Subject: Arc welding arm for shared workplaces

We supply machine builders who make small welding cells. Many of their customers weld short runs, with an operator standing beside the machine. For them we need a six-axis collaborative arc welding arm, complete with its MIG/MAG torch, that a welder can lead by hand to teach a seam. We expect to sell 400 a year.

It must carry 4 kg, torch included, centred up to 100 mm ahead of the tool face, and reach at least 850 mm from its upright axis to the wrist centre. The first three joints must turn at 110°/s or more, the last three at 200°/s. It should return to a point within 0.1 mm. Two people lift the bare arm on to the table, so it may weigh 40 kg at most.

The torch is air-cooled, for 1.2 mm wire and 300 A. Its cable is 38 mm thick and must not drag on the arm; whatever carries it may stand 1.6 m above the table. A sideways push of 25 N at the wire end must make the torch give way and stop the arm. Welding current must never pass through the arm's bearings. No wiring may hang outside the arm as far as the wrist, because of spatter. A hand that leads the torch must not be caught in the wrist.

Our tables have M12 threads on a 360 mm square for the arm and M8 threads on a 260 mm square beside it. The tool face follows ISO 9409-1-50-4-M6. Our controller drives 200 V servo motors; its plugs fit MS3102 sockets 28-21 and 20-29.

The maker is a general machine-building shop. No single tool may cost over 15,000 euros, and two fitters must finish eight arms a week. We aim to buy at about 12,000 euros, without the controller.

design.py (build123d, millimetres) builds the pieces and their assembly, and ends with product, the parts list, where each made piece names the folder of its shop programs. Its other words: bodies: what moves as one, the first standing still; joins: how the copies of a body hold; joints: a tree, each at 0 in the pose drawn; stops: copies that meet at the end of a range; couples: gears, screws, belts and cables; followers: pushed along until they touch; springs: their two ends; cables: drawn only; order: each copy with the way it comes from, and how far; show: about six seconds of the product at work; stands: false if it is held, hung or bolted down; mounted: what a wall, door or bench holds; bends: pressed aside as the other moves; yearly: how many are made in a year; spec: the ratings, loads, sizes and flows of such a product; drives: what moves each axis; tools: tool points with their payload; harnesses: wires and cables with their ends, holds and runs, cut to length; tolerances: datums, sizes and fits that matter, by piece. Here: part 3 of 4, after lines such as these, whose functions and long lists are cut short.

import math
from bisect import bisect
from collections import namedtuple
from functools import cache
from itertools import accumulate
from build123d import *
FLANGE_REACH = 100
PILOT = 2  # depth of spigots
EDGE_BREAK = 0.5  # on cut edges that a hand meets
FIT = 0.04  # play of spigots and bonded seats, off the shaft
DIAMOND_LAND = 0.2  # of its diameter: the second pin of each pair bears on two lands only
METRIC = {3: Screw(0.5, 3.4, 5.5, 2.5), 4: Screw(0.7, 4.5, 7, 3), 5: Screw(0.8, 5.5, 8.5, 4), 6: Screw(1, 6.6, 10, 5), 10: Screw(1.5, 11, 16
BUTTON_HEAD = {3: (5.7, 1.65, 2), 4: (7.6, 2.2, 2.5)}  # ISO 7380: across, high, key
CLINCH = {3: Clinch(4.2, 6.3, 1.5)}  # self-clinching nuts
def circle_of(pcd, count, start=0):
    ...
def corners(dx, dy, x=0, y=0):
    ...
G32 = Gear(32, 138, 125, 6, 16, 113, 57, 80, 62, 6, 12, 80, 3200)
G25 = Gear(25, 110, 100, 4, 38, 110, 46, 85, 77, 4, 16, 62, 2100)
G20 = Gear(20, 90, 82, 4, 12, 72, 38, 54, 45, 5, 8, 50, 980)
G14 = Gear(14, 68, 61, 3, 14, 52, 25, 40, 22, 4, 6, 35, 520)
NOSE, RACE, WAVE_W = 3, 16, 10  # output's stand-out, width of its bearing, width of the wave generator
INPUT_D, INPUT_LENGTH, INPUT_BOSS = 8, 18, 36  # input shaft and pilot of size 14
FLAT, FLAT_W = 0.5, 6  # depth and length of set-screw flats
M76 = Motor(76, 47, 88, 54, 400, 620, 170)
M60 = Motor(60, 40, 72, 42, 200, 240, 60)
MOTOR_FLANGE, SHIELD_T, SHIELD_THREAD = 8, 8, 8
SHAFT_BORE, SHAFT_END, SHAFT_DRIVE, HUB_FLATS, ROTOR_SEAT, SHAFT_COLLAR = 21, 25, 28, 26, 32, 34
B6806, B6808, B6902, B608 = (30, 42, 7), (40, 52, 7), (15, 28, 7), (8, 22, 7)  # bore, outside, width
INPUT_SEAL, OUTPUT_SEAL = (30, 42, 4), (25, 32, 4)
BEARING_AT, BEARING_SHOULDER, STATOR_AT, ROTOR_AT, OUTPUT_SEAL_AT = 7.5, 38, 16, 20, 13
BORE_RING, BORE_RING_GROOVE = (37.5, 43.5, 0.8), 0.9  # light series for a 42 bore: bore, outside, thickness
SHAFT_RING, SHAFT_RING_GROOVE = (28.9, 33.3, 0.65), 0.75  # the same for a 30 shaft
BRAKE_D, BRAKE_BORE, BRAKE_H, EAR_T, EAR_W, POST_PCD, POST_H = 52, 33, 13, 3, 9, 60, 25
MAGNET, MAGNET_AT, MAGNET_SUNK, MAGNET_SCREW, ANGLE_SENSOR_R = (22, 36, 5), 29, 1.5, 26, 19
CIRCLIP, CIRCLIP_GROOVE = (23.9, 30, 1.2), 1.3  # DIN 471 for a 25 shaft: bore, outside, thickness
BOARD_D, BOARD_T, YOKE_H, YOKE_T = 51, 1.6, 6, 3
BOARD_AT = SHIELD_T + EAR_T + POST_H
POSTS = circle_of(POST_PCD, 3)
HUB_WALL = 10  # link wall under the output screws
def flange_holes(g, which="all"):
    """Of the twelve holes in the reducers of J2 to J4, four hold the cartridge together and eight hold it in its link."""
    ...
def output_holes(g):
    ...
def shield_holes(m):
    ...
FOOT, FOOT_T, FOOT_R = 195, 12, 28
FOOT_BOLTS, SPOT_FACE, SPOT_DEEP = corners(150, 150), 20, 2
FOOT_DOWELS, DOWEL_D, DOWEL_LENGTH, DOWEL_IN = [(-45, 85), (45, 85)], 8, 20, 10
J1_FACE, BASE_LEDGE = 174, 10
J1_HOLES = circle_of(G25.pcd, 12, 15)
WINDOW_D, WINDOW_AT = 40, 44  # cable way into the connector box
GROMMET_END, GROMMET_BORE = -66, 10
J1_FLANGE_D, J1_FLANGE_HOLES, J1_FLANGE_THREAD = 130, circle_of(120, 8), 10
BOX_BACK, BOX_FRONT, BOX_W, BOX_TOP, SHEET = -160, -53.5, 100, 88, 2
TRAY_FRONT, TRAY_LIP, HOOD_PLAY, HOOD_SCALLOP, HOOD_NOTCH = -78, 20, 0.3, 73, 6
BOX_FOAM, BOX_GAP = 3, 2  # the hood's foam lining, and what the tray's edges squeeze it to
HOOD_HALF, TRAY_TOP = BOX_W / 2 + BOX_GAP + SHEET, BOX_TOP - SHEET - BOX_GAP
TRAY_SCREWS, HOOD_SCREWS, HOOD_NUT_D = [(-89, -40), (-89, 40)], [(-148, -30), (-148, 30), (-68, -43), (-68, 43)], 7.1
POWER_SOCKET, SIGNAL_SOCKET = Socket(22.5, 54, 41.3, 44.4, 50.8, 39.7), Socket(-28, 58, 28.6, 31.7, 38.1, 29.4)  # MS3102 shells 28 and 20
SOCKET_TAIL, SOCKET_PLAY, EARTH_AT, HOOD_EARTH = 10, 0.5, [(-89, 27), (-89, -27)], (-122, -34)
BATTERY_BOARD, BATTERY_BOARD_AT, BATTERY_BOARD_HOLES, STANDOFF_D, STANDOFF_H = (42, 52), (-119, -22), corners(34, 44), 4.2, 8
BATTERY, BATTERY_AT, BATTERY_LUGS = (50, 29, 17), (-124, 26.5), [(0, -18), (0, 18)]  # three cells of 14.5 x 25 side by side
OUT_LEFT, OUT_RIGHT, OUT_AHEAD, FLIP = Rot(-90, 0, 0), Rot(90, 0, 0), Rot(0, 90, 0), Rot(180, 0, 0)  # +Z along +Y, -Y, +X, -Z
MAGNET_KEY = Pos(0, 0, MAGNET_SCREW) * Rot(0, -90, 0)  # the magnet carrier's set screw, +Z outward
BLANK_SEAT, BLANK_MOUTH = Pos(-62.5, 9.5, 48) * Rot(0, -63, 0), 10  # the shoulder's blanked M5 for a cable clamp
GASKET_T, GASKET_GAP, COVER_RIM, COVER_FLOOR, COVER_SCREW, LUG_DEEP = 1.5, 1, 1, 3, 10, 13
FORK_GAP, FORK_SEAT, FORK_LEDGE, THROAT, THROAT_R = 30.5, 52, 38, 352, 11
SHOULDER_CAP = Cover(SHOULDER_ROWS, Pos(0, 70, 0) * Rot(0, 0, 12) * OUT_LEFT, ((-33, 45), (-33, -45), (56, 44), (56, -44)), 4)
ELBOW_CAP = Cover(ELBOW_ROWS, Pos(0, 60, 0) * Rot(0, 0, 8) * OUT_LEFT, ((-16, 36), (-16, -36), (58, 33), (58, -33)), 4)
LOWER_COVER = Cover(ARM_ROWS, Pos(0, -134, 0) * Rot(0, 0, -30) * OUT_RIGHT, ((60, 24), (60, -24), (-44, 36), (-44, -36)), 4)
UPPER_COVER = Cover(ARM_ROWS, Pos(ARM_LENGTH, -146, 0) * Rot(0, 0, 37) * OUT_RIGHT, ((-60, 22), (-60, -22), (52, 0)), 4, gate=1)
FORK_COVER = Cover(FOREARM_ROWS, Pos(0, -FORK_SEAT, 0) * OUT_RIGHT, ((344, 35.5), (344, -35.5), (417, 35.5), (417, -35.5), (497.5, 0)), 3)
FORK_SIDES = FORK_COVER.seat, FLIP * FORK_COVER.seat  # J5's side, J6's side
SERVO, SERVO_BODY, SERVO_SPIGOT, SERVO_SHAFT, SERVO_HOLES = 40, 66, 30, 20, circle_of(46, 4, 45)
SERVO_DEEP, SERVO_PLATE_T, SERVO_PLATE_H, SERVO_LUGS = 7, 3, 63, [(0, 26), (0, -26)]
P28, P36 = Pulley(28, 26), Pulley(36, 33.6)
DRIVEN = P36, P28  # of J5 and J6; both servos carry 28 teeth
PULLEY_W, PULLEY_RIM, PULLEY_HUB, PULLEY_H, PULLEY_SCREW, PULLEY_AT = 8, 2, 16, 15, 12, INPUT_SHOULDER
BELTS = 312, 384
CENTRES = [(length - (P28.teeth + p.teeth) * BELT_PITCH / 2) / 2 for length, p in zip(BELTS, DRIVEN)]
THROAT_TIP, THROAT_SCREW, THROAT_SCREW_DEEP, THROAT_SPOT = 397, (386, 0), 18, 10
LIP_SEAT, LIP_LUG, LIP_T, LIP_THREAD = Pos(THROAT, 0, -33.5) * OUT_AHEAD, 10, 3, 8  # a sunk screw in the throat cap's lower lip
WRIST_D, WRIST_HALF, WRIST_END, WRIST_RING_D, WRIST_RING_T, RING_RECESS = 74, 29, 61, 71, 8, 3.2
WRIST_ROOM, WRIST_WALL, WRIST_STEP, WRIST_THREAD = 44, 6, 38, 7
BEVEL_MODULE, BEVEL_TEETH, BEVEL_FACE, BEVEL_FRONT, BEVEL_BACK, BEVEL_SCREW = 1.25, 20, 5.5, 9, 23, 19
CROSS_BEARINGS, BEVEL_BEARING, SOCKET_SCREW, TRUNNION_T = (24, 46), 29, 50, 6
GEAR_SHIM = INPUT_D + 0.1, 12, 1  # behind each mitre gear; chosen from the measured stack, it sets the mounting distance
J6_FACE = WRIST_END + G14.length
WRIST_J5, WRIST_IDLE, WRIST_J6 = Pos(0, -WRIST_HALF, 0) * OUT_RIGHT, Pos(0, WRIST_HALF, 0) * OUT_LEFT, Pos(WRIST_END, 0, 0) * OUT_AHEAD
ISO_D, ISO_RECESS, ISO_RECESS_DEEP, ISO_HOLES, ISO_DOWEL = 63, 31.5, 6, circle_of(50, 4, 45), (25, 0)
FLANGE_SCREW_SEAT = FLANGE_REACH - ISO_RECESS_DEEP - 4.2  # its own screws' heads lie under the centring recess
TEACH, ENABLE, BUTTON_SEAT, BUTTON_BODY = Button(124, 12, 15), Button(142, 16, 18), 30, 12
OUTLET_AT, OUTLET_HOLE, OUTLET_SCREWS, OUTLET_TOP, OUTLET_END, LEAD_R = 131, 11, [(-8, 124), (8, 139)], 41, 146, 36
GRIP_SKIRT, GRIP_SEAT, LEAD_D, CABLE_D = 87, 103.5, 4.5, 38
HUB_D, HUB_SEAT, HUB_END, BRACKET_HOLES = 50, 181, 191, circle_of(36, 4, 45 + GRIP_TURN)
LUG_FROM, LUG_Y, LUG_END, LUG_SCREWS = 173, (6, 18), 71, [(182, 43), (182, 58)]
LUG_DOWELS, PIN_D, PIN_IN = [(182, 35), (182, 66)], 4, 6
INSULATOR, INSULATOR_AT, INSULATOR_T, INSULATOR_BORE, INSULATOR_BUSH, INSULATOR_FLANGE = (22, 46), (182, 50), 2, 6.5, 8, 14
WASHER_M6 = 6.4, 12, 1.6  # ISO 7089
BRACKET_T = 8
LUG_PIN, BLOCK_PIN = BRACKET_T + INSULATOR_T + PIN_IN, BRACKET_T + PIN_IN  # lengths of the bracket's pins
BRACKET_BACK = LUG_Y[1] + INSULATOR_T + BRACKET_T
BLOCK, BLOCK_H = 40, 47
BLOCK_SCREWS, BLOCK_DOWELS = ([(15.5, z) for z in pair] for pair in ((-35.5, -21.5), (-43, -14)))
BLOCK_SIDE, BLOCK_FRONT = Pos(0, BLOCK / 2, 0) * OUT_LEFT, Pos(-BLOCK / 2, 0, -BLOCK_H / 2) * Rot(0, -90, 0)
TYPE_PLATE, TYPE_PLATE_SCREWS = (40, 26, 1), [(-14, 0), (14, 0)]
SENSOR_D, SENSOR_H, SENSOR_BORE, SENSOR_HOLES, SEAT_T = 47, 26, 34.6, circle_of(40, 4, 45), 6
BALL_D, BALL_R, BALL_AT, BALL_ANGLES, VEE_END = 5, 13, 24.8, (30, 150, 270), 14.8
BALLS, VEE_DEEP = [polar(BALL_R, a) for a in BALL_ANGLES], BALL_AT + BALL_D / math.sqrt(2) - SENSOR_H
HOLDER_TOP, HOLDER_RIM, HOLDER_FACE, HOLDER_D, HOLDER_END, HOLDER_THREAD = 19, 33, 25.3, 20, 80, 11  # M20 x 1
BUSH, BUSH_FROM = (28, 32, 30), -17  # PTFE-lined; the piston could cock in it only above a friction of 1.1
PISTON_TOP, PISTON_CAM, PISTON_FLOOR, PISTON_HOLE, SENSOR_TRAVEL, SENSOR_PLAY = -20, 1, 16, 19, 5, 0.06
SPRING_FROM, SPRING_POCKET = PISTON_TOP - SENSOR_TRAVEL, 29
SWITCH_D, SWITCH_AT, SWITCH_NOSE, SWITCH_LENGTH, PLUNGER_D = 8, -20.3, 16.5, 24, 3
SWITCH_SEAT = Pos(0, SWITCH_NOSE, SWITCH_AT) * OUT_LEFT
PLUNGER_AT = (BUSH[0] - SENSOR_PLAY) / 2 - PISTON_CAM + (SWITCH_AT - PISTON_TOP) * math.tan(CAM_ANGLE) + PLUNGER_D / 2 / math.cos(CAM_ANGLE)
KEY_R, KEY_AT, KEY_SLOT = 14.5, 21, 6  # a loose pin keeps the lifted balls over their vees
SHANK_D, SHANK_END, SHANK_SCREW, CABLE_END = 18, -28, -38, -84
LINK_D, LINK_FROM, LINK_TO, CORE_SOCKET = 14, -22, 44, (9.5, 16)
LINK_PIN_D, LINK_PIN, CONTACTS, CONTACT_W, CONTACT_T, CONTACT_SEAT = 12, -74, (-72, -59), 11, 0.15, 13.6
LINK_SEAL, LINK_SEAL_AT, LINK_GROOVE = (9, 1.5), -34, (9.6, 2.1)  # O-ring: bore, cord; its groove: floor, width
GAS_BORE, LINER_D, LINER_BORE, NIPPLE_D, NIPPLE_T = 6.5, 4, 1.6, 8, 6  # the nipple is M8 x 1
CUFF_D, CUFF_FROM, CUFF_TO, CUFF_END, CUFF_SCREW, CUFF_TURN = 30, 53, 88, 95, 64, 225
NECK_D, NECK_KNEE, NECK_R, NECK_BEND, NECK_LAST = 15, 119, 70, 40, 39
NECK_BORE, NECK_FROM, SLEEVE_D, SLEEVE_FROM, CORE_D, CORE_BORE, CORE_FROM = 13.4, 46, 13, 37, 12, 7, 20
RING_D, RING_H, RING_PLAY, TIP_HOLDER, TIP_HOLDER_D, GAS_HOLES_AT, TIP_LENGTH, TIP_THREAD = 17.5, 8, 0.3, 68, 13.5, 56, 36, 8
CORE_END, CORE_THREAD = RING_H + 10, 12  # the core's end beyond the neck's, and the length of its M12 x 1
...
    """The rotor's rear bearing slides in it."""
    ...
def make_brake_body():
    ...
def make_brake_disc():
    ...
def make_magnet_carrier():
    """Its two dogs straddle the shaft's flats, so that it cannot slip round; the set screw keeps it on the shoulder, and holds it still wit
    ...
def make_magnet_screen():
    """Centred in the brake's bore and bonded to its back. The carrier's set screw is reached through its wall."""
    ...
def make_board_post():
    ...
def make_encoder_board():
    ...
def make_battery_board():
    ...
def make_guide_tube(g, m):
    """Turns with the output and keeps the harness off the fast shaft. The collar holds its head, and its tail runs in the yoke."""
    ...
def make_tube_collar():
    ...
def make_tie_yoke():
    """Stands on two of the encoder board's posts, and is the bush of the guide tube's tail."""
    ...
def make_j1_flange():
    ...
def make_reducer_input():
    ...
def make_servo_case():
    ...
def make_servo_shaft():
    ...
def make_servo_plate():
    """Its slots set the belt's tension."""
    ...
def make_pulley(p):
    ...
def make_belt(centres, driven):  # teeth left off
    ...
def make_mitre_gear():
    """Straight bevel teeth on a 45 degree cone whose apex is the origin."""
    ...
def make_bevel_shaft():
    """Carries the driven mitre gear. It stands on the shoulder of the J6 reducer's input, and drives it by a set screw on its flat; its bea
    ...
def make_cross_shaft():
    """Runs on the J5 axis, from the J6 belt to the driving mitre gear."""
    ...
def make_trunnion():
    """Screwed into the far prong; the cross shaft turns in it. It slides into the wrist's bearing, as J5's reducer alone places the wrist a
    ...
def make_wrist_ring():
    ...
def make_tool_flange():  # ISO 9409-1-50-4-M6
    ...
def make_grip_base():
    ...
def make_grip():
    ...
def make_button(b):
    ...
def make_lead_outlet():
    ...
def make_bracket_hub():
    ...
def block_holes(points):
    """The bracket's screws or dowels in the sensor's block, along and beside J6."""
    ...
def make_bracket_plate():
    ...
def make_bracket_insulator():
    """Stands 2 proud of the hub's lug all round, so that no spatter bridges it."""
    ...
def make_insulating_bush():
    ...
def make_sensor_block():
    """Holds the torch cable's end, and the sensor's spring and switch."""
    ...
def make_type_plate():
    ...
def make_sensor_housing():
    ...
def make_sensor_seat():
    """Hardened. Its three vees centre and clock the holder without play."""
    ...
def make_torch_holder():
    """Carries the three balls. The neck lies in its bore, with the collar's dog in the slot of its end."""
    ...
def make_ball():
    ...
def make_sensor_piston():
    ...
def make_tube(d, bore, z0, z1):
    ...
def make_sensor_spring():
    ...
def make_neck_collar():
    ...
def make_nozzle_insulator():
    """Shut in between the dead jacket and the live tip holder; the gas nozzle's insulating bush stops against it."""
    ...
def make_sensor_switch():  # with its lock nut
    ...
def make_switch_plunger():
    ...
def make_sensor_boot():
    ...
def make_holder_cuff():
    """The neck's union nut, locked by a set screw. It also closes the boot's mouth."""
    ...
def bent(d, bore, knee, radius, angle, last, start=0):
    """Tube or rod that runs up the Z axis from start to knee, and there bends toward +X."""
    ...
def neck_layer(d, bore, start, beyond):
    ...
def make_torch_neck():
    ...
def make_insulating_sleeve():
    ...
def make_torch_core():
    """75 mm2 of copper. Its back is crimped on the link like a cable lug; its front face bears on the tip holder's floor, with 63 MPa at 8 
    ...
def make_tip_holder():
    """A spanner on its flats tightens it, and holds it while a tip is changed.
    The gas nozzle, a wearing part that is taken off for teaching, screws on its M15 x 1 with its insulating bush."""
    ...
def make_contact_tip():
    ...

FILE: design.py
def make_wire_liner():
    """Leads the wire through link and neck to the tip, with the gas round it. Its nipple screws into the link's pin; two slots let the gas by."""
    with BuildPart() as liner:
        add(neck_layer(LINER_D, LINER_BORE, LINK_PIN + NIPPLE_T, RING_H + TIP_HOLDER - TIP_THREAD - 0.3))
        disc(NIPPLE_D, LINK_PIN, LINK_PIN + NIPPLE_T)
        slab(3, 3, LINK_PIN, LINK_PIN + NIPPLE_T, circle_of(LINER_D + 3.2, 2), mode=CUT)
        hole(LINER_BORE, LINK_PIN, LINK_PIN + NIPPLE_T)
        revolve(profile([(LINER_D - 0.5, LINK_PIN), (LINER_BORE, LINK_PIN + NIPPLE_T / 2)], edge=0), mode=CUT)
    return liner.part

def make_torch_link():  # braid, hose, ends and sleeve as one
    """Its pin slides and turns in the cable's end, so that the cable neither pulls nor twists the torch.
    Its sleeve is rolled forward over the crimp, and laps the core's insulation."""
    (floor, width), end = LINK_GROOVE, CORE_FROM + CORE_SOCKET[1] - 0.5
    with BuildPart() as link:
        revolve(profile([(LINK_PIN_D - 1, LINK_PIN), *steps(LINK_PIN + 1.5, (LINK_PIN_D, LINK_SEAL_AT - width / 2), (floor, LINK_SEAL_AT + width / 2), (LINK_PIN_D, LINK_FROM),
                                                           (LINK_D, CORE_FROM), (CORE_SOCKET[0], end))],
                        steps(LINK_PIN, (NIPPLE_D, LINK_PIN + NIPPLE_T), (GAS_BORE, end)), edge=0.15))
        revolve(profile(steps(CORE_FROM - 1, (LINK_D, LINK_TO)), steps(CORE_FROM - 1, (CORE_D, SLEEVE_FROM), (SLEEVE_D, LINK_TO)), edge=0))
    return link.part


def make_link_seal():
    with BuildPart() as ring:
        Torus(sum(LINK_SEAL) / 2, LINK_SEAL[1] / 2)
    return ring.part


def make_contact_band():  # its louvres as one waisted strip
    """Drawn as it lies without the pin, which spreads it by three tenths."""
    waist = [(CONTACT_SEAT, 0.1), (LINK_PIN_D - 0.3 + 2 * CONTACT_T, CONTACT_W / 2), (CONTACT_SEAT, CONTACT_W - 0.1)]
    with BuildPart() as band:
        revolve(profile(waist, [(d - 2 * CONTACT_T, z) for d, z in waist], edge=0))
        slab(1.5, CONTACT_SEAT, 0, CONTACT_W, [(0, CONTACT_SEAT / 2)], mode=CUT)
    return band.part


def make_cable_end():  # socket, insulation, shank and boot as one
    with BuildPart() as end:
        revolve(profile([(CABLE_D - 2, CABLE_END), (CABLE_D - 4, CABLE_END + 8), *steps(CABLE_END + 24, (SHANK_D + 2, -BLOCK_H), (SHANK_D, SHANK_END))],
                        steps(CABLE_END, (GAS_BORE, LINK_PIN - SENSOR_TRAVEL - 1), (LINK_PIN_D + 0.05, SHANK_END))))
        for z in CONTACTS:
            hole(CONTACT_SEAT, z, z + CONTACT_W)
        slab(SHANK_D, 2, SHANK_SCREW - FLAT_W / 2, SHANK_SCREW + FLAT_W / 2, [(0, SHANK_D / 2 - FLAT + 1)], mode=CUT)
    return end.part


# ================================================================ mast
def make_mast_foot():
    with BuildPart() as foot:
        with BuildSketch():
            RectangleRounded(MAST_FOOT, MAST_FOOT, 5)
        extrude(amount=MAST_FOOT_T)
        chamfer(foot.edges().group_by(Axis.Z)[-1], EDGE_BREAK)
        hole(MAST_HOLE_D, 0, MAST_FOOT_T)
        for p in MAST_HOLES:
            seat(MAST_HOLE_D, MAST_FOOT_T, Pos(*p, MAST_FOOT_T))
    return foot.part


def make_mast():
    return make_tube(MAST_D, MAST_D - 2 * MAST_WALL, 0, MAST_STEP)


def make_boom():
    return bent(BOOM_D, BOOM_D - 2 * BOOM_WALL, MAST_H - MAST_BEND, MAST_BEND, 90, BOOM - MAST_BEND, MAST_STEP - BOOM_IN)


def make_mast_plug():
    with BuildPart() as plug:
        revolve(profile(steps(-11, (BOOM_D - 2 * BOOM_WALL + 0.8, 0), (BOOM_D, 4)), edge=1))
    return plug.part


def make_gusset():
    with BuildPart() as gusset:
        with BuildSketch():
            Polygon(*GUSSET, align=None)
        extrude(amount=MAST_FOOT_T)
    return gusset.part


def make_cable_hook():
    """A staple, welded under the boom by both legs."""
    return bent(HOOK_WIRE, 0, HOOK_DROP, HOOK_R, 180, HOOK_DROP)


def make_balancer():
    with BuildPart() as balancer:
        disc(BALANCER_D, -BALANCER_W / 2, BALANCER_W / 2, on=OUT_AHEAD)
        fillet(balancer.edges().filter_by(GeomType.CIRCLE), 12)
        disc(20, CORD_OUT, EYE_AT - EYE_R + 1)
        with BuildSketch(Plane(Pos(0, 0, EYE_AT) * Rot(120, 0, 0))):  # swivel hook without its latch
            with Locations((0, -EYE_R)):
                Circle(EYE_WIRE / 2)
        revolve(axis=Axis((0, 0, EYE_AT), (-1, 0, 0)), revolution_arc=265)
    return balancer.part


def make_snap_hook():  # without its spring gate
    with BuildPart() as hook:
        with BuildLine(Plane.XZ) as path:
            lean = math.degrees(math.asin((SNAP_R - SNAP_TOP_R) / SNAP_LENGTH))
            bowl = CenterArc((0, 0), SNAP_R, 160, 200 + lean)
            eye = CenterArc((0, SNAP_LENGTH), SNAP_TOP_R, lean, 230)
            Line(bowl @ 1, eye @ 0)
        with BuildSketch(Plane(path.wire() @ 0, z_dir=path.wire() % 0)):
            Circle(SNAP_WIRE / 2)
        sweep(path=path.wire())
    return hook.part


def make_cable_band():
    """Clamps the torch cable; its flared ends keep it from kinking."""
    half, ears = BAND_W / 2, BAND_SLIT / 2 + BAND_EAR
    with BuildPart() as band:
        disc(CABLE_D + 2 * BAND_WALL, -half, half)
        with BuildSketch(Plane(OUT_AHEAD)):
            with Locations((0, BAND_EYE_AT - 4)):
                RectangleRounded(BAND_W - 2, 25, 7)
        extrude(amount=ears, both=True)
        revolve(profile([(CABLE_D + 2, -half), (CABLE_D, 6 - half), (CABLE_D, half - 6), (CABLE_D + 2, half)], edge=0), mode=CUT)
        slab(BAND_SLIT, CABLE_D, -half, half, [(0, BAND_EYE_AT)], mode=CUT)
        hole(BAND_EYE, -ears, ears, [(0, BAND_EYE_AT)], OUT_AHEAD)
        hole(METRIC[3].clear, -ears, ears, [BAND_SCREW], OUT_AHEAD)
    return band.part


# ================================================================ standard parts
def hex_socket(key, z0, z1):
    with BuildSketch(Plane.XY.offset(z0), mode=Mode.PRIVATE) as hexagon:
        RegularPolygon(key / 2, 6, major_radius=False)
    extrude(hexagon.sketch, z1 - z0, mode=CUT)


@cache
def make_cap_screw(d, length):  # ISO 4762
    with BuildPart() as screw:
        revolve(profile([(0.77 * d, -length), (d, 0.12 * d - length), (d, 0), (METRIC[d].head, 0), (METRIC[d].head, 0.9 * d), (0.9 * METRIC[d].head, d)], edge=0))
        hex_socket(METRIC[d].key, 0.45 * d, d)
    return screw.part


@cache
def make_button_screw(d, length):  # ISO 7380
    head, high, key = BUTTON_HEAD[d]
    with BuildPart() as screw:
        with BuildSketch(Plane.XZ):
            with BuildLine():
                dome = RadiusArc((0.7 * key, high), (head / 2, 0.2 * high), 0.6 * head)
                Polyline(dome @ 1, (head / 2, 0), (d / 2, 0), (d / 2, -length), (0, -length), (0, high), dome @ 0)
            make_face()
        revolve()
        hex_socket(key, 0.4 * high, high)
    return screw.part


def make_tapping_screw():  # 2.9 x 13, pan head
    with BuildPart() as screw:
        revolve(profile([(1, -13), *steps(-11, (2.9, 0), (5.6, 2.2))]))
        hex_socket(2, 1, 2.2)
    return screw.part


def make_set_screw(d, length):  # ISO 4026
    with BuildPart() as screw:
        revolve(profile(steps(-length, (d, 0))))
        hex_socket(d / 2, -0.4 * length, 0)
    return screw.part


def make_dowel(d, length):  # ISO 2338
    with BuildPart() as pin:
        revolve(profile(steps(0, (d, length))))
    return pin.part


def make_diamond_pin(d, length, shank):
    """A round shank, and a head that is relieved along X, the way to the pair's round dowel: it only clocks the piece."""
    land, waist = DIAMOND_LAND * d / 2, 0.4 * d
    with BuildPart() as pin:
        add(make_dowel(d, length))
        with BuildSketch(Plane.XY.offset(shank)):
            Circle(d)
            Polygon((waist, 0), (land, d / 2), (0, 0.6 * d), (-land, d / 2), (-waist, 0), (-land, -d / 2), (0, -0.6 * d), (land, -d / 2), align=None, mode=CUT)
        extrude(amount=length - shank, mode=CUT)
    return pin.part


def pin_pair(on, holes, z):
    """Places of a round dowel and of its diamond pin, with X along the line between them."""
    (x0, y0), (x1, y1) = holes
    return [on * Pos(*p, z) * Rot(0, 0, math.degrees(math.atan2(y1 - y0, x1 - x0))) for p in holes]


def make_nut(d, flats, high):  # ISO 4032, ISO 4035
    with BuildPart() as nut:
        with BuildSketch():
            RegularPolygon(flats / 2, 6, major_radius=False)
            Circle(d / 2, mode=CUT)
        extrude(amount=high)
    return nut.part


@cache
def make_clinch_nut(d):
    with BuildPart() as nut:
        revolve(profile(steps(-0.9, (CLINCH[d].hole, 0), (CLINCH[d].d, CLINCH[d].high)), steps(-0.9, (d, CLINCH[d].high)), edge=0))
    return nut.part


def make_grommet():
    """Seals the tray's front wall to the column. Slit to go round the harness, which it grips."""
    wall, tight = TRAY_FRONT - SHEET, WINDOW_D + 0.8
    with BuildPart() as grommet:
        revolve(profile([*steps(wall - 2, (WINDOW_D + 4, wall), (tight, TRAY_FRONT)), (WINDOW_D + 3, TRAY_FRONT), (tight, TRAY_FRONT + 2.5), (tight, GROMMET_END - 1), (WINDOW_D - 1, GROMMET_END)],
                        steps(wall - 2, (WINDOW_D - 8, TRAY_FRONT + 2), (GROMMET_BORE, TRAY_FRONT + 8), (WINDOW_D - 8, GROMMET_END)), edge=0))
    return grommet.part


def make_panel_socket(s):  # MIL-DTL-5015 box receptacle
    with BuildPart() as socket:
        with BuildSketch():
            RectangleRounded(s.flange, s.flange, 4)
        extrude(amount=3)
        disc(s.d, -SOCKET_TAIL, 0)
        disc(s.thread, 0, 22)
        hole(s.d - 3, 5, 22)
        hole(METRIC[3].clear, 0, 3, corners(s.holes, s.holes))
    return socket.part


def make_battery_pack():
    with BuildPart() as pack:
        with BuildSketch():
            RectangleRounded(*BATTERY[:2], 2)
        extrude(amount=BATTERY[2])
        with BuildSketch():
            SlotCenterToCenter(2 * BATTERY_LUGS[1][1], 7, rotation=90)
        extrude(amount=3)
        hole(METRIC[3].clear, 0, 3, BATTERY_LUGS)
    return pack.part


def placed(piece, on, points=ORIGIN, z=0):
    return [on * Pos(*p, z) * piece for p in points]


def each(piece, places, points=ORIGIN, z=0):
    return [copy for on in places for copy in placed(piece, on, points, z)]


if __name__ == "__main__":
    J1, J2, J3, J4 = CARTRIDGES
    cap, button = make_cap_screw, make_button_screw
    bearings = [on * Pos(0, 0, z) for on, c in zip(MOTORS, CARTRIDGES) for z in (BEARING_AT, c.motor.end - PILOT)]
    j5_case, j5_output, j6 = PRONGS[0] * Pos(0, 0, WRIST_HALF - PILOT) * FLIP, WRIST * WRIST_J5 * Pos(0, 0, -PILOT) * FLIP, TOOL * Pos(0, 0, J6_FACE)
    cross = WRIST * OUT_LEFT
    pulleys = [*(on * Pos(0, 0, SERVO_DEEP + PULLEY_AT + PULLEY_W) * FLIP for on in SERVOS), *(on * Pos(0, 0, FORK_SEAT + PULLEY_AT) for on in (PRONGS[0], cross))]
    hubs = [*(on * Pos(0, 0, PULLEY_SCREW) for on in pulleys), cross * Pos(0, 0, BEVEL_SCREW), BEVEL * Pos(0, 0, BEVEL_SCREW), BEVEL * Pos(0, 0, SOCKET_SCREW)]
    covers = (SHOULDER, SHOULDER_CAP), (ELBOW, ELBOW_CAP), (ARM, LOWER_COVER), (ARM, UPPER_COVER)
    floor, panel, bracket = BASE * Pos(0, 0, FOOT_T), BASE * BOX_PANEL, WRIST * Pos(0, BRACKET_BACK, 0) * OUT_RIGHT
    cuff, socket_screws = TORCH * Rot(0, 0, CUFF_TURN), socket_holes(POWER_SOCKET) + socket_holes(SIGNAL_SOCKET)
    foot_pins, lug_pins = pin_pair(BASE, FOOT_DOWELS, -DOWEL_IN), pin_pair(bracket, LUG_DOWELS, LUG_PIN + 0.5)
    block_pins = pin_pair(bracket, block_holes(BLOCK_DOWELS), BLOCK_PIN)
    assembly = Compound(children=[
        make_mounting_plate(),  # Mounting plate-1
        BASE * make_base(),  # Base-1
        *placed(cap(10, 20), BASE, FOOT_BOLTS, FOOT_T - SPOT_DEEP),  # Foot bolt
        foot_pins[0] * make_dowel(DOWEL_D, DOWEL_LENGTH),  # Foot dowel-1
        foot_pins[1] * make_diamond_pin(DOWEL_D, DOWEL_LENGTH, DOWEL_IN),  # Foot diamond pin-1
        BASE * make_connector_tray(),  # Connector tray-1
        BASE * make_connector_hood(),  # Connector hood-1
        BASE * Pos(0, 0, BOX_TOP - SHEET - BOX_FOAM) * make_hood_gasket(),  # Hood gasket-1
        *each(make_side_gasket(), [floor * Pos(BOX_BACK, y, 0.5) * OUT_RIGHT for y in (HOOD_HALF - SHEET, SHEET + BOX_FOAM - HOOD_HALF)]),  # Side gasket
        *placed(button(4, 8), floor, TRAY_SCREWS, SHEET),  # Box screw
        *placed(button(4, 8), BASE, HOOD_SCREWS, BOX_TOP),  # Box screw
        panel * Pos(-POWER_SOCKET.y, POWER_SOCKET.z) * make_panel_socket(POWER_SOCKET),  # Power socket-1
        panel * Pos(-SIGNAL_SOCKET.y, SIGNAL_SOCKET.z) * make_panel_socket(SIGNAL_SOCKET),  # Signal socket-1
        *placed(cap(3, 8), panel, socket_screws, 3),  # Socket screw
        *placed(FLIP * make_clinch_nut(3), panel, socket_screws, -SHEET),  # Socket nut
        *placed(FLIP * make_clinch_nut(3), floor * Pos(BATTERY_AT), BATTERY_LUGS),  # Battery nut
        *placed(make_tube(HOOD_NUT_D, 4, 0, SHEET + BOX_GAP), BASE, HOOD_SCREWS, TRAY_TOP - SHEET),  # Hood nut
        *placed(make_tube(STANDOFF_D, 3, 0, STANDOFF_H), floor * Pos(BATTERY_BOARD_AT), BATTERY_BOARD_HOLES),  # Standoff
        floor * Pos(*BATTERY_BOARD_AT, STANDOFF_H) * make_battery_board(),  # Battery board-1
        floor * Pos(*BATTERY_AT, SHEET) * make_battery_pack(),  # Battery pack-1
        *placed(cap(3, 8), floor * Pos(BATTERY_BOARD_AT), BATTERY_BOARD_HOLES, STANDOFF_H + BOARD_T),  # Standoff screw
        *placed(cap(3, 8), floor * Pos(BATTERY_AT), BATTERY_LUGS, SHEET + 3),  # Battery screw
        *each(make_dowel(4, 10), EARTH_STUDS),  # Earth stud
        *each(make_nut(4, 7, 3.2), EARTH_STUDS, z=SHEET + 0.8),  # Earth nut
        *each(make_tube(9, 4.3, 0, 0.8), EARTH_STUDS, z=SHEET),  # Earth washer
        *each(cap(3, 5), BONDS),  # Bonding screw
        BASE * Pos(0, 0, WINDOW_AT) * OUT_AHEAD * make_grommet(),  # Grommet-1

        SHOULDER * make_shoulder(),  # Shoulder-1
        SHOULDER * BLANK_SEAT * Pos(0, 0, -2) * make_set_screw(5, 5),  # Blanking screw-1
        ARM * make_lower_arm(),  # Lower arm-1
        ELBOW * make_elbow(),  # Elbow-1
        FOREARM * make_forearm(),  # Forearm-1
        WRIST * make_wrist_housing(),  # Wrist housing-1
        SHOULDER * cover_place(SHOULDER_CAP) * make_cover(SHOULDER_CAP),  # Shoulder cap-1
        ELBOW * cover_place(ELBOW_CAP) * make_cover(ELBOW_CAP),  # Elbow cap-1
        ARM * cover_place(LOWER_COVER) * make_cover(LOWER_COVER),  # Lower cover-1
        ARM * cover_place(UPPER_COVER) * make_cover(UPPER_COVER),  # Upper cover-1
        *each(make_cover(FORK_COVER), [FOREARM * side for side in FORK_SIDES], z=GASKET_GAP),  # Fork cover
        SHOULDER * SHOULDER_CAP.seat * make_gasket(SHOULDER_CAP, make_shoulder()),  # Shoulder gasket-1
        ELBOW * ELBOW_CAP.seat * make_gasket(ELBOW_CAP, make_elbow()),  # Elbow gasket-1
        ARM * LOWER_COVER.seat * make_gasket(LOWER_COVER, make_lower_arm()),  # Lower gasket-1
        ARM * UPPER_COVER.seat * make_gasket(UPPER_COVER, make_lower_arm()),  # Upper gasket-1
        *each(make_gasket(FORK_COVER, make_forearm()), [FOREARM * side for side in FORK_SIDES]),  # Fork gasket
        *[s for on, c in covers for s in placed(button(4, COVER_SCREW), on * c.seat, c.screws, GASKET_GAP + COVER_FLOOR)],  # Cover screw
        *each(cap(3, COVER_SCREW), [FOREARM * side for side in FORK_SIDES], FORK_COVER.screws, GASKET_GAP + COVER_FLOOR),  # Fork cover screw
        FOREARM * make_throat_cap(),  # Throat cap-1
        *each(make_tapping_screw(), [FOREARM * side for side in FORK_SIDES], [THROAT_SCREW], -THROAT_SCREW_DEEP),  # Throat screw
        FOREARM * LIP_SEAT * Pos(0, 0, LIP_T) * cap(3, 10),  # Lip screw-1

        J1.fixed * make_reducer_case(G25),  # Reducer case 25-1
        J2.fixed * make_reducer_case(G32),  # Reducer case 32-1
        *each(make_reducer_case(G20), (J3.fixed, J4.fixed)),  # Reducer case 20
        J1.turned * make_reducer_output(G25),  # Reducer output 25-1
        J2.turned * make_reducer_output(G32),  # Reducer output 32-1
        *each(make_reducer_output(G20), (J3.turned, J4.turned)),  # Reducer output 20
        MOTORS[0] * make_wave_generator(G25),  # Wave generator 25-1
        MOTORS[1] * make_wave_generator(G32),  # Wave generator 32-1
        *each(make_wave_generator(G20), MOTORS[2:]),  # Wave generator 20
        *each(make_circlip(*CIRCLIP), MOTORS, z=-1 - WAVE_W - CIRCLIP[2]),  # Circlip
        MOTORS[0] * make_motor_housing(G25, M76),  # Motor housing 25-1
        MOTORS[1] * make_motor_housing(G32, M76),  # Motor housing 32-1
        *each(make_motor_housing(G20, M60), MOTORS[2:]),  # Motor housing 20
        MOTORS[0] * make_rotor_shaft(G25, M76),  # Rotor shaft 25-1
        MOTORS[1] * make_rotor_shaft(G32, M76),  # Rotor shaft 32-1
        *each(make_rotor_shaft(G20, M60), MOTORS[2:]),  # Rotor shaft 20
        J1.turned * make_guide_tube(G25, M76),  # Guide tube 25-1
        J2.turned * make_guide_tube(G32, M76),  # Guide tube 32-1
        *each(make_guide_tube(G20, M60), (J3.turned, J4.turned)),  # Guide tube 20
        *each(make_tube_collar(), [c.turned for c in CARTRIDGES]),  # Tube collar
        *each(make_stator(M76), MOTORS[:2]),  # Stator 76
        *each(make_stator(M60), MOTORS[2:]),  # Stator 60
        *each(make_rotor(M76), MOTORS[:2], z=ROTOR_AT),  # Rotor 76
        *each(make_rotor(M60), MOTORS[2:], z=ROTOR_AT),  # Rotor 60
        *each(make_end_shield(M76), TAILS[:2]),  # End shield 76
        *each(make_end_shield(M60), TAILS[2:]),  # End shield 60
        *[s for on, c in zip(TAILS, CARTRIDGES) for s in placed(cap(3, 14), on, shield_holes(c.motor), SHIELD_T)],  # Shield screw
        *each(make_bearing_ring(B6806, True), bearings),  # Rotor bearing inner
        *each(make_bearing_ring(B6806, False), bearings),  # Rotor bearing outer
        *each(make_circlip(*BORE_RING), MOTORS, z=BEARING_AT - BORE_RING[2]),  # Bore retaining ring
        *each(make_circlip(*SHAFT_RING), MOTORS, z=BEARING_AT - SHAFT_RING[2]),  # Shaft retaining ring
        *each(make_preload_spring(), TAILS, z=B6806[2] - PILOT),  # Preload spring
        *each(make_lip_seal(INPUT_SEAL), MOTORS, z=PILOT),  # Input seal
        *each(make_lip_seal(OUTPUT_SEAL), [c.turned for c in CARTRIDGES], z=-OUTPUT_SEAL_AT),  # Output seal
        *each(make_brake_body(), TAILS, z=SHIELD_T),  # Brake body
        *each(make_brake_disc(), TAILS, z=SHIELD_T),  # Brake disc
        *each(make_magnet_screen(), TAILS),  # Magnet screen
        *each(make_magnet_carrier(), TAILS),  # Magnet carrier
        *each(make_ring(*MAGNET), TAILS, z=MAGNET_AT),  # Magnet ring
        *each(make_set_screw(3, 6), [on * MAGNET_KEY for on in TAILS], z=(SHAFT_END - FIT) / 2 + 6),  # Magnet screw
        *each(make_board_post(), TAILS, POSTS, SHIELD_T + EAR_T),  # Board post
        *each(make_encoder_board(), TAILS, z=BOARD_AT),  # Encoder board
        *each(make_tie_yoke(), TAILS, z=BOARD_AT + BOARD_T),  # Tie yoke
        *each(cap(3, 8), TAILS, POSTS[:1], BOARD_AT + BOARD_T),  # Board screw
        *each(cap(3, 12), TAILS, POSTS[1:], BOARD_AT + BOARD_T + YOKE_H),  # Yoke screw
        J1.turned * make_j1_flange(),  # J1 flange-1
        *placed(cap(5, 20), J1.turned * FLIP, J1_FLANGE_HOLES, PILOT),  # J1 flange screw
        *placed(cap(4, 45), J1.fixed, flange_holes(G25), G25.flange - G25.length),  # Case screw 25
        *placed(cap(6, 22), J2.fixed, flange_holes(G32, "own"), G32.flange - G32.length),  # Case screw 32
        *each(cap(4, 18), (J3.fixed, J4.fixed), flange_holes(G20, "own"), G20.flange - G20.length),  # Case screw 20
        *placed(cap(4, 16), MOTORS[0], J1_HOLES, MOTOR_FLANGE + BASE_LEDGE),  # Mount screw 25
        *placed(cap(6, 35), J2.fixed, flange_holes(G32, "mount"), G32.flange - G32.length),  # Mount screw 32
        *each(cap(4, 30), (J3.fixed, J4.fixed), flange_holes(G20, "mount"), G20.flange - G20.length),  # Mount screw 20
        *placed(cap(4, 16), J1.turned, output_holes(G25), HUB_WALL),  # Output screw 25
        *placed(cap(6, 20), J2.turned, output_holes(G32), HUB_WALL),  # Output screw 32
        *each(cap(5, 18), (J3.turned, J4.turned), output_holes(G20), HUB_WALL),  # Output screw 20

        *each(make_reducer_case(G14), (j5_case, j6)),  # Reducer case 14
        *each(make_reducer_output(G14), (j5_output, j6)),  # Reducer output 14
        *each(make_reducer_input(), (j5_case, BEVEL * Pos(0, 0, J6_FACE))),  # Reducer input 14
        *placed(cap(3, 20), PRONGS[0], flange_holes(G14), FORK_LEDGE + G14.flange),  # J5 mount screw
        *placed(cap(4, 12), j5_output, output_holes(G14), WRIST_WALL),  # Output screw 14
        *placed(cap(4, 10), TOOL, output_holes(G14), FLANGE_SCREW_SEAT),  # Tool flange screw
        *each(make_servo_case(), SERVO_CASES),  # Servo case
        *each(make_servo_shaft(), SERVOS),  # Servo shaft
        *each(make_servo_plate(), SERVOS),  # Servo plate
        *each(cap(3, 8), SERVOS, SERVO_HOLES, SERVO_PLATE_T),  # Servo screw
        *each(cap(4, 10), SERVOS, SERVO_LUGS, SERVO_PLATE_T),  # Servo plate screw
        *each(make_pulley(P28), [*pulleys[:2], pulleys[3]]),  # Pulley
        pulleys[2] * make_pulley(P36),  # J5 pulley-1
        PRONGS[0] * Pos(0, 0, FORK_SEAT + PULLEY_AT + 1) * make_belt(CENTRES[0], DRIVEN[0]),  # J5 belt-1
        PRONGS[1] * Pos(0, 0, FORK_SEAT + PULLEY_AT + 1) * make_belt(CENTRES[1], DRIVEN[1]),  # J6 belt-1
        *each(make_set_screw(3, 4), [on * OUT_AHEAD for on in hubs], z=INPUT_D / 2 - FLAT + 4),  # Hub screw
        PRONGS[1] * make_trunnion(),  # Trunnion-1
        *placed(cap(3, 12), PRONGS[1], flange_holes(G14), FORK_LEDGE + TRUNNION_T),  # Trunnion screw
        cross * make_cross_shaft(),  # Cross shaft-1
        BEVEL * make_bevel_shaft(),  # Bevel shaft-1
        *each(make_mitre_gear(), (cross, BEVEL)),  # Mitre gear
        *each(make_ring(*GEAR_SHIM), (cross, BEVEL), z=BEVEL_BACK),  # Gear shim
        *each(make_bearing_ring(B608, True), [cross * Pos(0, 0, z) for z in CROSS_BEARINGS]),  # Cross bearing inner
        *each(make_bearing_ring(B608, False), [cross * Pos(0, 0, z) for z in CROSS_BEARINGS]),  # Cross bearing outer
        cross * Pos(0, 0, WRIST_HALF - B6808[2]) * make_bearing_ring(B6808, True),  # Wrist bearing inner-1
        cross * Pos(0, 0, WRIST_HALF - B6808[2]) * make_bearing_ring(B6808, False),  # Wrist bearing outer-1
        BEVEL * Pos(0, 0, BEVEL_BEARING) * make_bearing_ring(B6902, True),  # Bevel bearing inner-1
        BEVEL * Pos(0, 0, BEVEL_BEARING) * make_bearing_ring(B6902, False),  # Bevel bearing outer-1
        TOOL * Pos(0, 0, WRIST_END) * make_wrist_ring(),  # Wrist ring-1
        *placed(cap(3, 25), TOOL, flange_holes(G14), WRIST_END + G14.flange + WRIST_RING_T - RING_RECESS),  # J6 mount screw
        TOOL * make_tool_flange(),  # Tool flange-1

        TOOL * Pos(*ISO_DOWEL, FLANGE_REACH - 10) * make_dowel(6, 16),  # Flange dowel-1

        TOOL * make_grip_base(),  # Grip base-1
        *placed(cap(6, 12), TOOL, ISO_HOLES, GRIP_SEAT),  # Tool screw
        GRIP * make_grip(),  # Grip-1
        GRIP * Pos(BUTTON_SEAT, 0, TEACH.at) * OUT_AHEAD * make_button(TEACH),  # Teach button-1
        GRIP * Pos(BUTTON_SEAT, 0, ENABLE.at) * OUT_AHEAD * make_button(ENABLE),  # Enabling switch-1
        GRIP * make_lead_outlet(),  # Lead outlet-1
        *placed(button(3, 16), GRIP * OUT_LEFT, [(x, -z) for x, z in OUTLET_SCREWS], OUTLET_TOP),  # Outlet screw
        TOOL * make_bracket_hub(),  # Bracket hub-1
        *placed(cap(5, 80), TOOL, BRACKET_HOLES, HUB_SEAT),  # Grip bolt
        bracket * make_bracket_plate(),  # Bracket plate-1
        bracket * Pos(0, 0, BRACKET_T) * make_bracket_insulator(),  # Bracket insulator-1
        *placed(FLIP * make_insulating_bush(), bracket, LUG_SCREWS),  # Insulating bush
        *placed(FLIP * make_tube(WASHER_M6[1], WASHER_M6[0], 0, WASHER_M6[2]), bracket, LUG_SCREWS, -INSULATOR_T),  # Bracket washer
        *placed(FLIP * cap(6, 25), bracket, LUG_SCREWS, -INSULATOR_T - WASHER_M6[2]),  # Bracket screw
        lug_pins[0] * FLIP * make_dowel(PIN_D, LUG_PIN),  # Ceramic dowel-1
        lug_pins[1] * FLIP * make_diamond_pin(PIN_D, LUG_PIN, PIN_IN + 0.5),  # Ceramic diamond pin-1
        *placed(FLIP * cap(5, 16), bracket, block_holes(BLOCK_SCREWS)),  # Block screw
        block_pins[0] * FLIP * make_dowel(PIN_D, BLOCK_PIN),  # Bracket dowel-1
        block_pins[1] * FLIP * make_diamond_pin(PIN_D, BLOCK_PIN, PIN_IN),  # Bracket diamond pin-1
        TORCH * make_sensor_block(),  # Sensor block-1
        TORCH * BLOCK_FRONT * make_type_plate(),  # Type plate-1
        *placed(button(3, 4), TORCH * BLOCK_FRONT, TYPE_PLATE_SCREWS, TYPE_PLATE[2]),  # Type plate screw
        TORCH * make_sensor_housing(),  # Sensor housing-1
        TORCH * Pos(0, 0, BUSH_FROM) * make_ring(*BUSH),  # Sensor bush-1
        TORCH * Pos(0, KEY_R, KEY_AT) * OUT_LEFT * make_dowel(PIN_D, 8),  # Sensor key-1
        TORCH * Pos(0, 0, SENSOR_H) * make_sensor_seat(),  # Sensor seat-1
        *placed(cap(3, 40), TORCH, SENSOR_HOLES, SENSOR_H + SEAT_T),  # Sensor screw
        TORCH * Pos(0, 0, SPRING_FROM) * make_sensor_spring(),  # Sensor spring-1
        TORCH * make_sensor_piston(),  # Sensor piston-1
        TORCH * SWITCH_SEAT * make_sensor_switch(),  # Sensor switch-1
        TORCH * SWITCH_SEAT * Pos(0, 0, PLUNGER_AT) * make_switch_plunger(),  # Switch plunger-1
        TORCH * make_sensor_boot(),  # Sensor boot-1
        TORCH * make_torch_holder(),  # Torch holder-1
        *placed(make_ball(), TORCH, BALLS, BALL_AT),  # Sensor ball
        cuff * make_holder_cuff(),  # Holder cuff-1
        cuff * Pos(HOLDER_D / 2 + 5, 0, CUFF_SCREW) * OUT_AHEAD * make_set_screw(5, 5),  # Cuff screw-1
        TORCH * make_cable_end(),  # Cable end-1
        TORCH * Pos(0, SHANK_D / 2 - FLAT + 10, SHANK_SCREW) * OUT_LEFT * make_set_screw(5, 10),  # Cable screw-1
        *each(make_contact_band(), [TORCH * Pos(0, 0, z) for z in CONTACTS]),  # Contact band
        TORCH * make_torch_link(),  # Torch link-1
        TORCH * Pos(0, 0, LINK_SEAL_AT) * make_link_seal(),  # Link seal-1
        TORCH * make_torch_core(),  # Torch core-1
        TORCH * make_insulating_sleeve(),  # Insulating sleeve-1
        TORCH * make_torch_neck(),  # Torch neck-1
        TORCH * Pos(0, 0, HOLDER_END) * make_neck_collar(),  # Neck collar-1
        TORCH * make_wire_liner(),  # Wire liner-1
        NECK_END * make_nozzle_insulator(),  # Nozzle insulator-1
        NECK_END * make_tip_holder(),  # Tip holder-1
        NECK_END * Pos(0, 0, RING_H + TIP_HOLDER) * make_contact_tip(),  # Contact tip-1

        Pos(MAST_AT) * make_mast_foot(),  # Mast foot-1
        MAST * make_mast(),  # Mast-1
        MAST * Rot(0, 0, BOOM_TURN) * make_boom(),  # Boom-1
        MAST * Rot(0, 0, BOOM_TURN) * Pos(BOOM, 0, MAST_H) * OUT_AHEAD * make_mast_plug(),  # Mast plug-1
        *each(make_gusset(), [MAST * Rot(0, 0, 90 * k) * Pos(MAST_D / 2, MAST_FOOT_T / 2, 0) * OUT_RIGHT for k in range(4)]),  # Gusset
        HOOK * FLIP * make_cable_hook(),  # Cable hook-1
        BALANCER * make_balancer(),  # Balancer-1
        SNAP * make_snap_hook(),  # Snap hook-1
        BAND * make_cable_band(),  # Cable band-1
        BAND * OUT_AHEAD * Pos(*BAND_SCREW, BAND_SLIT / 2 + BAND_EAR) * cap(3, 10),  # Band screw-1
        BAND * OUT_AHEAD * Pos(*BAND_SCREW, -BAND_SLIT / 2 - BAND_EAR) * FLIP * make_nut(3, 5.5, 2.4),  # Band nut-1
    ])


# ================================================================ product
def at(place, *point):
    return [round(v, 3) for v in (place * Pos(*point)).position]


def way(place, *direction):
    return [round(v, 6) for v in ((place * Pos(*(direction or (0, 0, 1)))).position - place.position).normalized()]


def copies(name, count, batch=0):
    """The names of one batch of so many copies."""
    return [f"{name}-{batch * count + k + 1}" for k in range(count)]


def ones(*names, n=1):
    return [f"{name}-{n}" for name in names]


def made(material, finish, *names, **more):
    return {name: {"folder": name.lower().replace(" ", "_"), "material": material, "finish": finish, **more} for name in names}


def bought(kind, *names, **more):
    return {name: {"bought": kind, **more} for name in names}


def thread(d, z0, z1, points=ORIGIN, male=False, pitch=None):
    return [{"male": male, "d": d, "pitch": pitch or METRIC[d].pitch, "from": [*p, z0], "to": [*p, z1]} for p in points]


def fit(d, z, band):
    """A round face that is held to an ISO 286 band about its drawn size."""
    return {"at": [0, -d / 2, z], "size": band}


def put(names, place, travel, *direction):
    """A step of the order: these copies come in along a direction of that place, from its +Z if none is given."""
    return {"put": [names] if isinstance(names, str) else names, "from": way(place, *direction), "travel": travel}


def steer(names, place, *moves):
    """A step whose way in has several straight moves, given from the copies' place outward."""
    return {"put": names, "path": [at(Location((0, 0, 0), place.orientation), *move) for move in moves]}


def hinge(name, on, moves, place, *axis, **more):
    return {"name": name, "type": "hinge", "on": on, "moves": moves, "at": at(place, 0, 0, 0), "axis": way(place, *axis), **more}


WHITE, CREAM, BLACK = "#e4ebee paint", "#e6e6c4 paint", "black anodised"
BACK = 0, 0, -1
LINKS = "base", "shoulder", "lower arm", "elbow", "forearm", "wrist", "tool"
RATIOS = 120, 160, 160, 100, 100, 100
WRIST_SERVO = f"AC servo motor 200 V 50 W with brake and absolute encoder, flatted shaft {INPUT_D} x {SERVO_SHAFT}"
SHOCK_SWITCH = "plunger switch M8, two positively opened contacts, 24 V 0.1 A"
SPRING_BALANCER = "spring balancer, 1.5 to 3 kg, with 1.5 m of cord and a snap hook"
UNDER_TRAY = [*copies("Standoff", 4), *copies("Battery nut", 2), *copies("Earth stud", 2)]
FOOT_PINS, LUG_PINS, BLOCK_PINS = (ones(f"{name} dowel", f"{name} diamond pin") for name in ("Foot", "Ceramic", "Bracket"))

pieces = {
    **made("cast iron", WHITE, "Base"),
    **made("aluminium A356", WHITE, "Shoulder", "Lower arm", "Elbow", "Forearm", "Wrist housing"),
    **made("PC-ABS", "#e4ebee plastic", "Shoulder cap", "Elbow cap", "Lower cover", "Upper cover", "Fork cover"),
    **made("PA12", WHITE, "Throat cap"),
    **made("PA12", "white plastic", "Tube collar", "Tie yoke"),
    **made("PA12", "black plastic", "Lead outlet"), **made("PA12", "#77787a plastic", "Cable band"),
    **made("foam", "black rubber", "Shoulder gasket", "Elbow gasket", "Lower gasket", "Upper gasket", "Fork gasket", "Hood gasket", "Side gasket"),
    **made("silicone", "black rubber", "Sensor boot"),
    **made("mild steel S235", "#4b555c paint", "Mounting plate"),
    **made("mild steel S235", CREAM, "Mast foot", "Mast", "Boom", "Gusset", "Cable hook"),
    **made("steel DC01", WHITE, "Connector hood"),
    **made("steel DC01", "zinc steel", "Connector tray", "Servo plate"),
    **made("aluminium 6061-T6", "aluminium", "Motor housing 25", "Motor housing 32", "Motor housing 20", "End shield 76", "End shield 60", "Magnet carrier", "Pulley", "J5 pulley", "Trunnion", "Sensor block"),
    **made("aluminium 6061-T6", BLACK, "Grip base", "Grip", "Bracket hub", "Bracket plate", "Sensor housing"),
    **made("free-cutting steel 11SMnPb30", "zinc steel", "Magnet screen"),
    **made("phenolic laminate", "black plastic", "Bracket insulator", "Insulating bush"),
    **made("steel C45", "steel", "J1 flange", "Cross shaft", "Bevel shaft", "Tool flange", "Sensor piston", "Sensor seat"),
    **made("stainless steel 303", "stainless steel", "Wrist ring"),
    **made("stainless steel 304", "stainless steel", "Type plate", "Neck collar", "Guide tube 25", "Guide tube 32", "Guide tube 20", "Rotor shaft 25", "Rotor shaft 32", "Rotor shaft 20"),
    **made("FR4", "green plastic", "Encoder board", "Battery board"),
    **made("spring steel", "steel", "Sensor spring"),
    **made("PTFE", "white plastic", "Nozzle insulator"),
    **made("steel C45", "steel", "Torch holder", threads=thread(HOLDER_D, HOLDER_END - HOLDER_THREAD, HOLDER_END, male=True, pitch=1)),
    **made("stainless steel 303", "stainless steel", "Holder cuff", threads=thread(HOLDER_D, HOLDER_END - HOLDER_THREAD + 2, HOLDER_END + 3, pitch=1)),
    **made("stainless steel 304", "#74736a stainless steel", "Torch neck"),
    **made("copper", "copper", "Torch core", threads=[{"male": True, "d": CORE_D, "pitch": 1, "from": at(NECK_TIP, 0, 0, CORE_END), "to": at(NECK_TIP, 0, 0, CORE_END - CORE_THREAD)}]),
    **made("brass C360", "#74736a nickel", "Tip holder", threads=thread(CORE_D, RING_H + RING_PLAY, CORE_END - RELIEF_W, pitch=1) + thread(NECK_D, *NOZZLE_THREAD, male=True, pitch=1)),
    **bought("ball bearing 6806-2RS C3 30x42x7", "Rotor bearing inner", material="bearing steel 100Cr6", finish="steel", grams=9),
    **bought("ball bearing 6806-2RS C3 30x42x7", "Rotor bearing outer", material="bearing steel 100Cr6", finish="steel", grams=16),
    **bought("ball bearing 6808-2RS 40x52x7", "Wrist bearing inner", material="bearing steel 100Cr6", finish="steel", grams=12),
    **bought("ball bearing 6808-2RS 40x52x7", "Wrist bearing outer", material="bearing steel 100Cr6", finish="steel", grams=21),
    **bought("BEARING 608", "Cross bearing inner", "Cross bearing outer"),
    **bought("BEARING 6902", "Bevel bearing inner", "Bevel bearing outer"),
    **bought("shaft lip seal 30x42x4", "Input seal", material="rubber NBR", finish="black rubber", grams=4),
    **bought("shaft lip seal 25x32x4", "Output seal", material="rubber NBR", finish="black rubber", grams=3),
    **bought("spring-applied brake 24 V 7 W, 1.3 N m", "Brake body", material="steel", finish="blackened steel", grams=125),
    **bought("spring-applied brake 24 V 7 W, 1.3 N m", "Brake disc", material="steel", finish="steel", grams=25),
    **bought("ring magnet 36x22x5, NdFeB N40SH, magnetised across", "Magnet ring", material="steel", finish="nickel", grams=24),
    **bought("wave spring washer for a 42 bearing, 3 high free, 60 N as fitted", "Preload spring", material="spring steel", finish="steel", grams=1, flexible=True),
    **bought("circlip DIN 471 25x1.2", "Circlip", material="spring steel", finish="blackened steel", grams=2, flexible=True),
    **bought("spiral retaining ring for a bore, 42x0.8", "Bore retaining ring", material="spring steel", finish="steel", grams=2.3, flexible=True),
    **bought("spiral retaining ring for a shaft, 30x0.65", "Shaft retaining ring", material="spring steel", finish="steel", grams=1, flexible=True),
    **bought(f"hexagon spacer M3x{POST_H}, male and female", "Board post", material="steel", finish="zinc steel", grams=5, threads=thread(3, 0, -8, male=True) + thread(3, POST_H, POST_H - 8)),
    **bought(WRIST_SERVO, "Servo case", material="aluminium", finish="black paint", grams=450, threads=thread(3, 0, -7, SERVO_HOLES)),
    **bought(WRIST_SERVO, "Servo shaft", material="steel", finish="steel", grams=70),
    **bought(f"toothed belt HTD {BELTS[0]}-3M-6", "J5 belt", material="rubber", finish="black rubber", grams=4),
    **bought(f"toothed belt HTD {BELTS[1]}-3M-6", "J6 belt", material="rubber", finish="black rubber", grams=5),
    **bought("mitre gear, module 1.25, 20 teeth, carburised", "Mitre gear", material="steel", finish="blackened steel", grams=30,
             threads=[{"male": False, "d": 3, "pitch": 0.5, "from": [9.5, 0, BEVEL_SCREW], "to": [INPUT_D / 2, 0, BEVEL_SCREW]}]),
    **bought("shim ring 8x12, 0.8 to 1.2 thick in steps of 0.05", "Gear shim", material="steel", finish="steel", grams=0.5),
    **bought("round panel socket MS3102 28-21, 37 pins, 500 V 13 A", "Power socket", material="aluminium", finish="#4a4f3c paint", grams=70),
    **bought("round panel socket MS3102 20-29, 17 pins, 500 V 13 A", "Signal socket", material="aluminium", finish="#4a4f3c paint", grams=30),
    **bought("encoder backup battery 3.6 V, three welded ER14250 cells and a fuse in a case", "Battery pack", material="ABS", finish="black plastic", grams=38),
    **bought("push button 12 mm, 24 V 1 A", "Teach button", material="PA6", finish="#303234 plastic", grams=5, threads=thread(TEACH.d, 0, -BUTTON_BODY, male=True, pitch=1)),
    **bought("three-position enabling switch 16 mm, off-on-off, two contacts, 24 V 1 A", "Enabling switch", material="PA6", finish="#303234 plastic", grams=9,
             threads=thread(ENABLE.d, 0, -BUTTON_BODY, male=True, pitch=1)),
    **bought(SHOCK_SWITCH, "Sensor switch", material="stainless steel", finish="stainless steel", grams=8, threads=thread(SWITCH_D, 0, BLOCK / 2 - SWITCH_NOSE, male=True, pitch=0.75)),
    **bought(SHOCK_SWITCH, "Switch plunger", material="stainless steel", finish="stainless steel", grams=0.5),
    **bought("PTFE-lined plain bush 28x32x30", "Sensor bush", material="steel", finish="steel", grams=42),
    **bought("PTFE shrink tube, 12 bore, 0.5 wall, 260 C", "Insulating sleeve", material="PTFE", finish="white plastic", grams=8, flexible=True),
    **bought("flexible torch link, 350 A: 50 mm2 braid round a gas hose, in a silicone sleeve, with a silver-plated pin and a crimp spigot", "Torch link", material="copper", finish="black rubber", grams=75,
             threads=thread(NIPPLE_D, LINK_PIN, LINK_PIN + NIPPLE_T, pitch=1)),
    **bought(f"louvred contact band for a {LINK_PIN_D} pin, silver-plated, 220 A", "Contact band", material="phosphor bronze", finish="nickel", grams=0.6, flexible=True),
    **bought("ORING 9x1.5", "Link seal", material="rubber FKM"),
    **bought(SPRING_BALANCER, "Balancer", material="ABS", finish="#d9a82a plastic", grams=600), **bought(SPRING_BALANCER, "Snap hook", material="steel", finish="zinc steel", grams=9),
    **bought("contact tip M6 for 1.2 mm wire", "Contact tip", material="copper", finish="copper", grams=14, threads=thread(6, 0, -8, male=True)),
    **bought("end fitting of a coaxial torch cable, 350 A: insulated socket for two contact bands, behind a dead shank", "Cable end", material="brass", finish="#303234 plastic", grams=90),
    **bought("coiled steel liner with nipple, for 1.2 mm wire", "Wire liner", material="spring steel", finish="steel", grams=28, flexible=True,
             threads=thread(NIPPLE_D, LINK_PIN, LINK_PIN + NIPPLE_T, male=True, pitch=1)),
    **bought(f"slit rubber grommet for a {WINDOW_D} mm hole and a {GROMMET_BORE} mm bundle", "Grommet", material="rubber NBR", finish="black rubber", grams=16),
    **bought("dowel pin 4x16, zirconia ceramic", "Ceramic dowel", material="ceramic", finish="white plastic", grams=1.2),
    **bought("diamond locating pin 4x16, zirconia ceramic", "Ceramic diamond pin", material="ceramic", finish="white plastic", grams=0.9),
    **bought("diamond locating pin 4x14, hardened and ground", "Bracket diamond pin", material="steel", finish="steel", grams=1.1),
    **bought("diamond locating pin 8x20, hardened and ground", "Foot diamond pin", material="steel", finish="steel", grams=6.4),
    **bought("rubber tube plug 17", "Mast plug", material="rubber", finish="black rubber", grams=5),
    # Cap screws are class 12.9. All screws but those of the earth wires have a locking patch; the earth rings are toothed.
    **bought("ISO4762 M10x20", "Foot bolt"), **bought("ISO2338 8x20", "Foot dowel"), **bought("ISO2338 6x16", "Flange dowel"), **bought("ISO2338 4x8", "Sensor key"),
    **bought("ISO2338 4x14", "Bracket dowel"), **bought("BALL 5", "Sensor ball"), **bought("ISO4032 M3", "Band nut"),
    **bought("ISO7380 M4x8", "Box screw", finish="zinc steel"), **bought("ISO7380 M4x10", "Cover screw", finish="zinc steel"),
    **bought("STUD M4x10", "Earth stud"), **bought("ISO7089 M4", "Earth washer"), **bought("ISO4032 M4", "Earth nut"), **bought("ISO4762 M3x5", "Bonding screw"),
    **bought("CLINCH M3", "Socket nut", "Battery nut"), **bought("STANDOFF M4x4", "Hood nut"),
    **bought("ISO7380 M3x16", "Outlet screw"), **bought("ISO7380 M3x4", "Type plate screw"), **bought("STANDOFF M3x8", "Standoff"),
    **bought("ISO4762 M3x8", "Standoff screw", "Board screw", "Servo screw", "Socket screw", "Battery screw"),
    **bought("ISO4762 M3x10", "Fork cover screw", "Band screw", finish="zinc steel"), **bought("ISO4762 M3x12", "Yoke screw", "Trunnion screw"), **bought("ISO4762 M3x14", "Shield screw"),
    **bought("ISO4762 M3x20", "J5 mount screw"), **bought("ISO4762 M3x25", "J6 mount screw"), **bought("ISO4762 M3x40", "Sensor screw"),
    **bought("ISO4762 M4x10", "Servo plate screw", "Tool flange screw"), **bought("ISO4762 M4x12", "Output screw 14"), **bought("ISO4762 M4x16", "Mount screw 25", "Output screw 25"),
    **bought("ISO4762 M4x18", "Case screw 20"), **bought("ISO4762 M4x45", "Case screw 25"), **bought("ISO4762 M4x30", "Mount screw 20"),
    **bought("ISO4762 M5x16", "Block screw"), **bought("ISO4762 M6x25", "Bracket screw"), **bought("ISO7089 M6", "Bracket washer"), **bought("ISO4762 M5x18", "Output screw 20"), **bought("ISO4762 M5x20", "J1 flange screw"),
    **bought("ISO4762 M5x80", "Grip bolt"), **bought("ISO4762 M6x12", "Tool screw"), **bought("ISO4762 M6x20", "Output screw 32"),
    **bought("ISO4762 M6x22", "Case screw 32"), **bought("ISO4762 M6x35", "Mount screw 32"), **bought("TAPPING 2.9x13", "Throat screw"), **bought("ISO4762 M3x10", "Lip screw"),
    **bought("ISO4026 M3x6", "Magnet screw", finish="stainless steel"), **bought("ISO4026 M3x4", "Hub screw"), **bought("ISO4026 M5x5", "Cuff screw", "Blanking screw"), **bought("ISO4026 M5x10", "Cable screw"),
}
for g in (G32, G25, G20, G14):
    unit, steel = f"strain wave reducer size {g.size} with crossed roller bearing", {"material": "steel", "finish": "steel"}
    pieces |= bought(unit, f"Reducer case {g.size}", grams=round(0.65 * g.grams), **steel)
    pieces |= bought(unit, f"Reducer output {g.size}", grams=round(0.23 * g.grams), threads=thread(g.out_screw, 0, -2 * g.out_screw, output_holes(g)), **steel)
    pieces |= bought(unit, "Reducer input 14" if g is G14 else f"Wave generator {g.size}", grams=round(0.12 * g.grams), **steel)
for m in (M76, M60):
    unit = f"frameless AC servo motor {m.d} mm, 200 V {m.watts} W, rotor on its own steel yoke"
    pieces |= bought(unit, f"Stator {m.d}", material="steel", finish="copper", grams=m.stator_grams) | bought(unit, f"Rotor {m.d}", material="steel", finish="nickel", grams=m.rotor_grams)
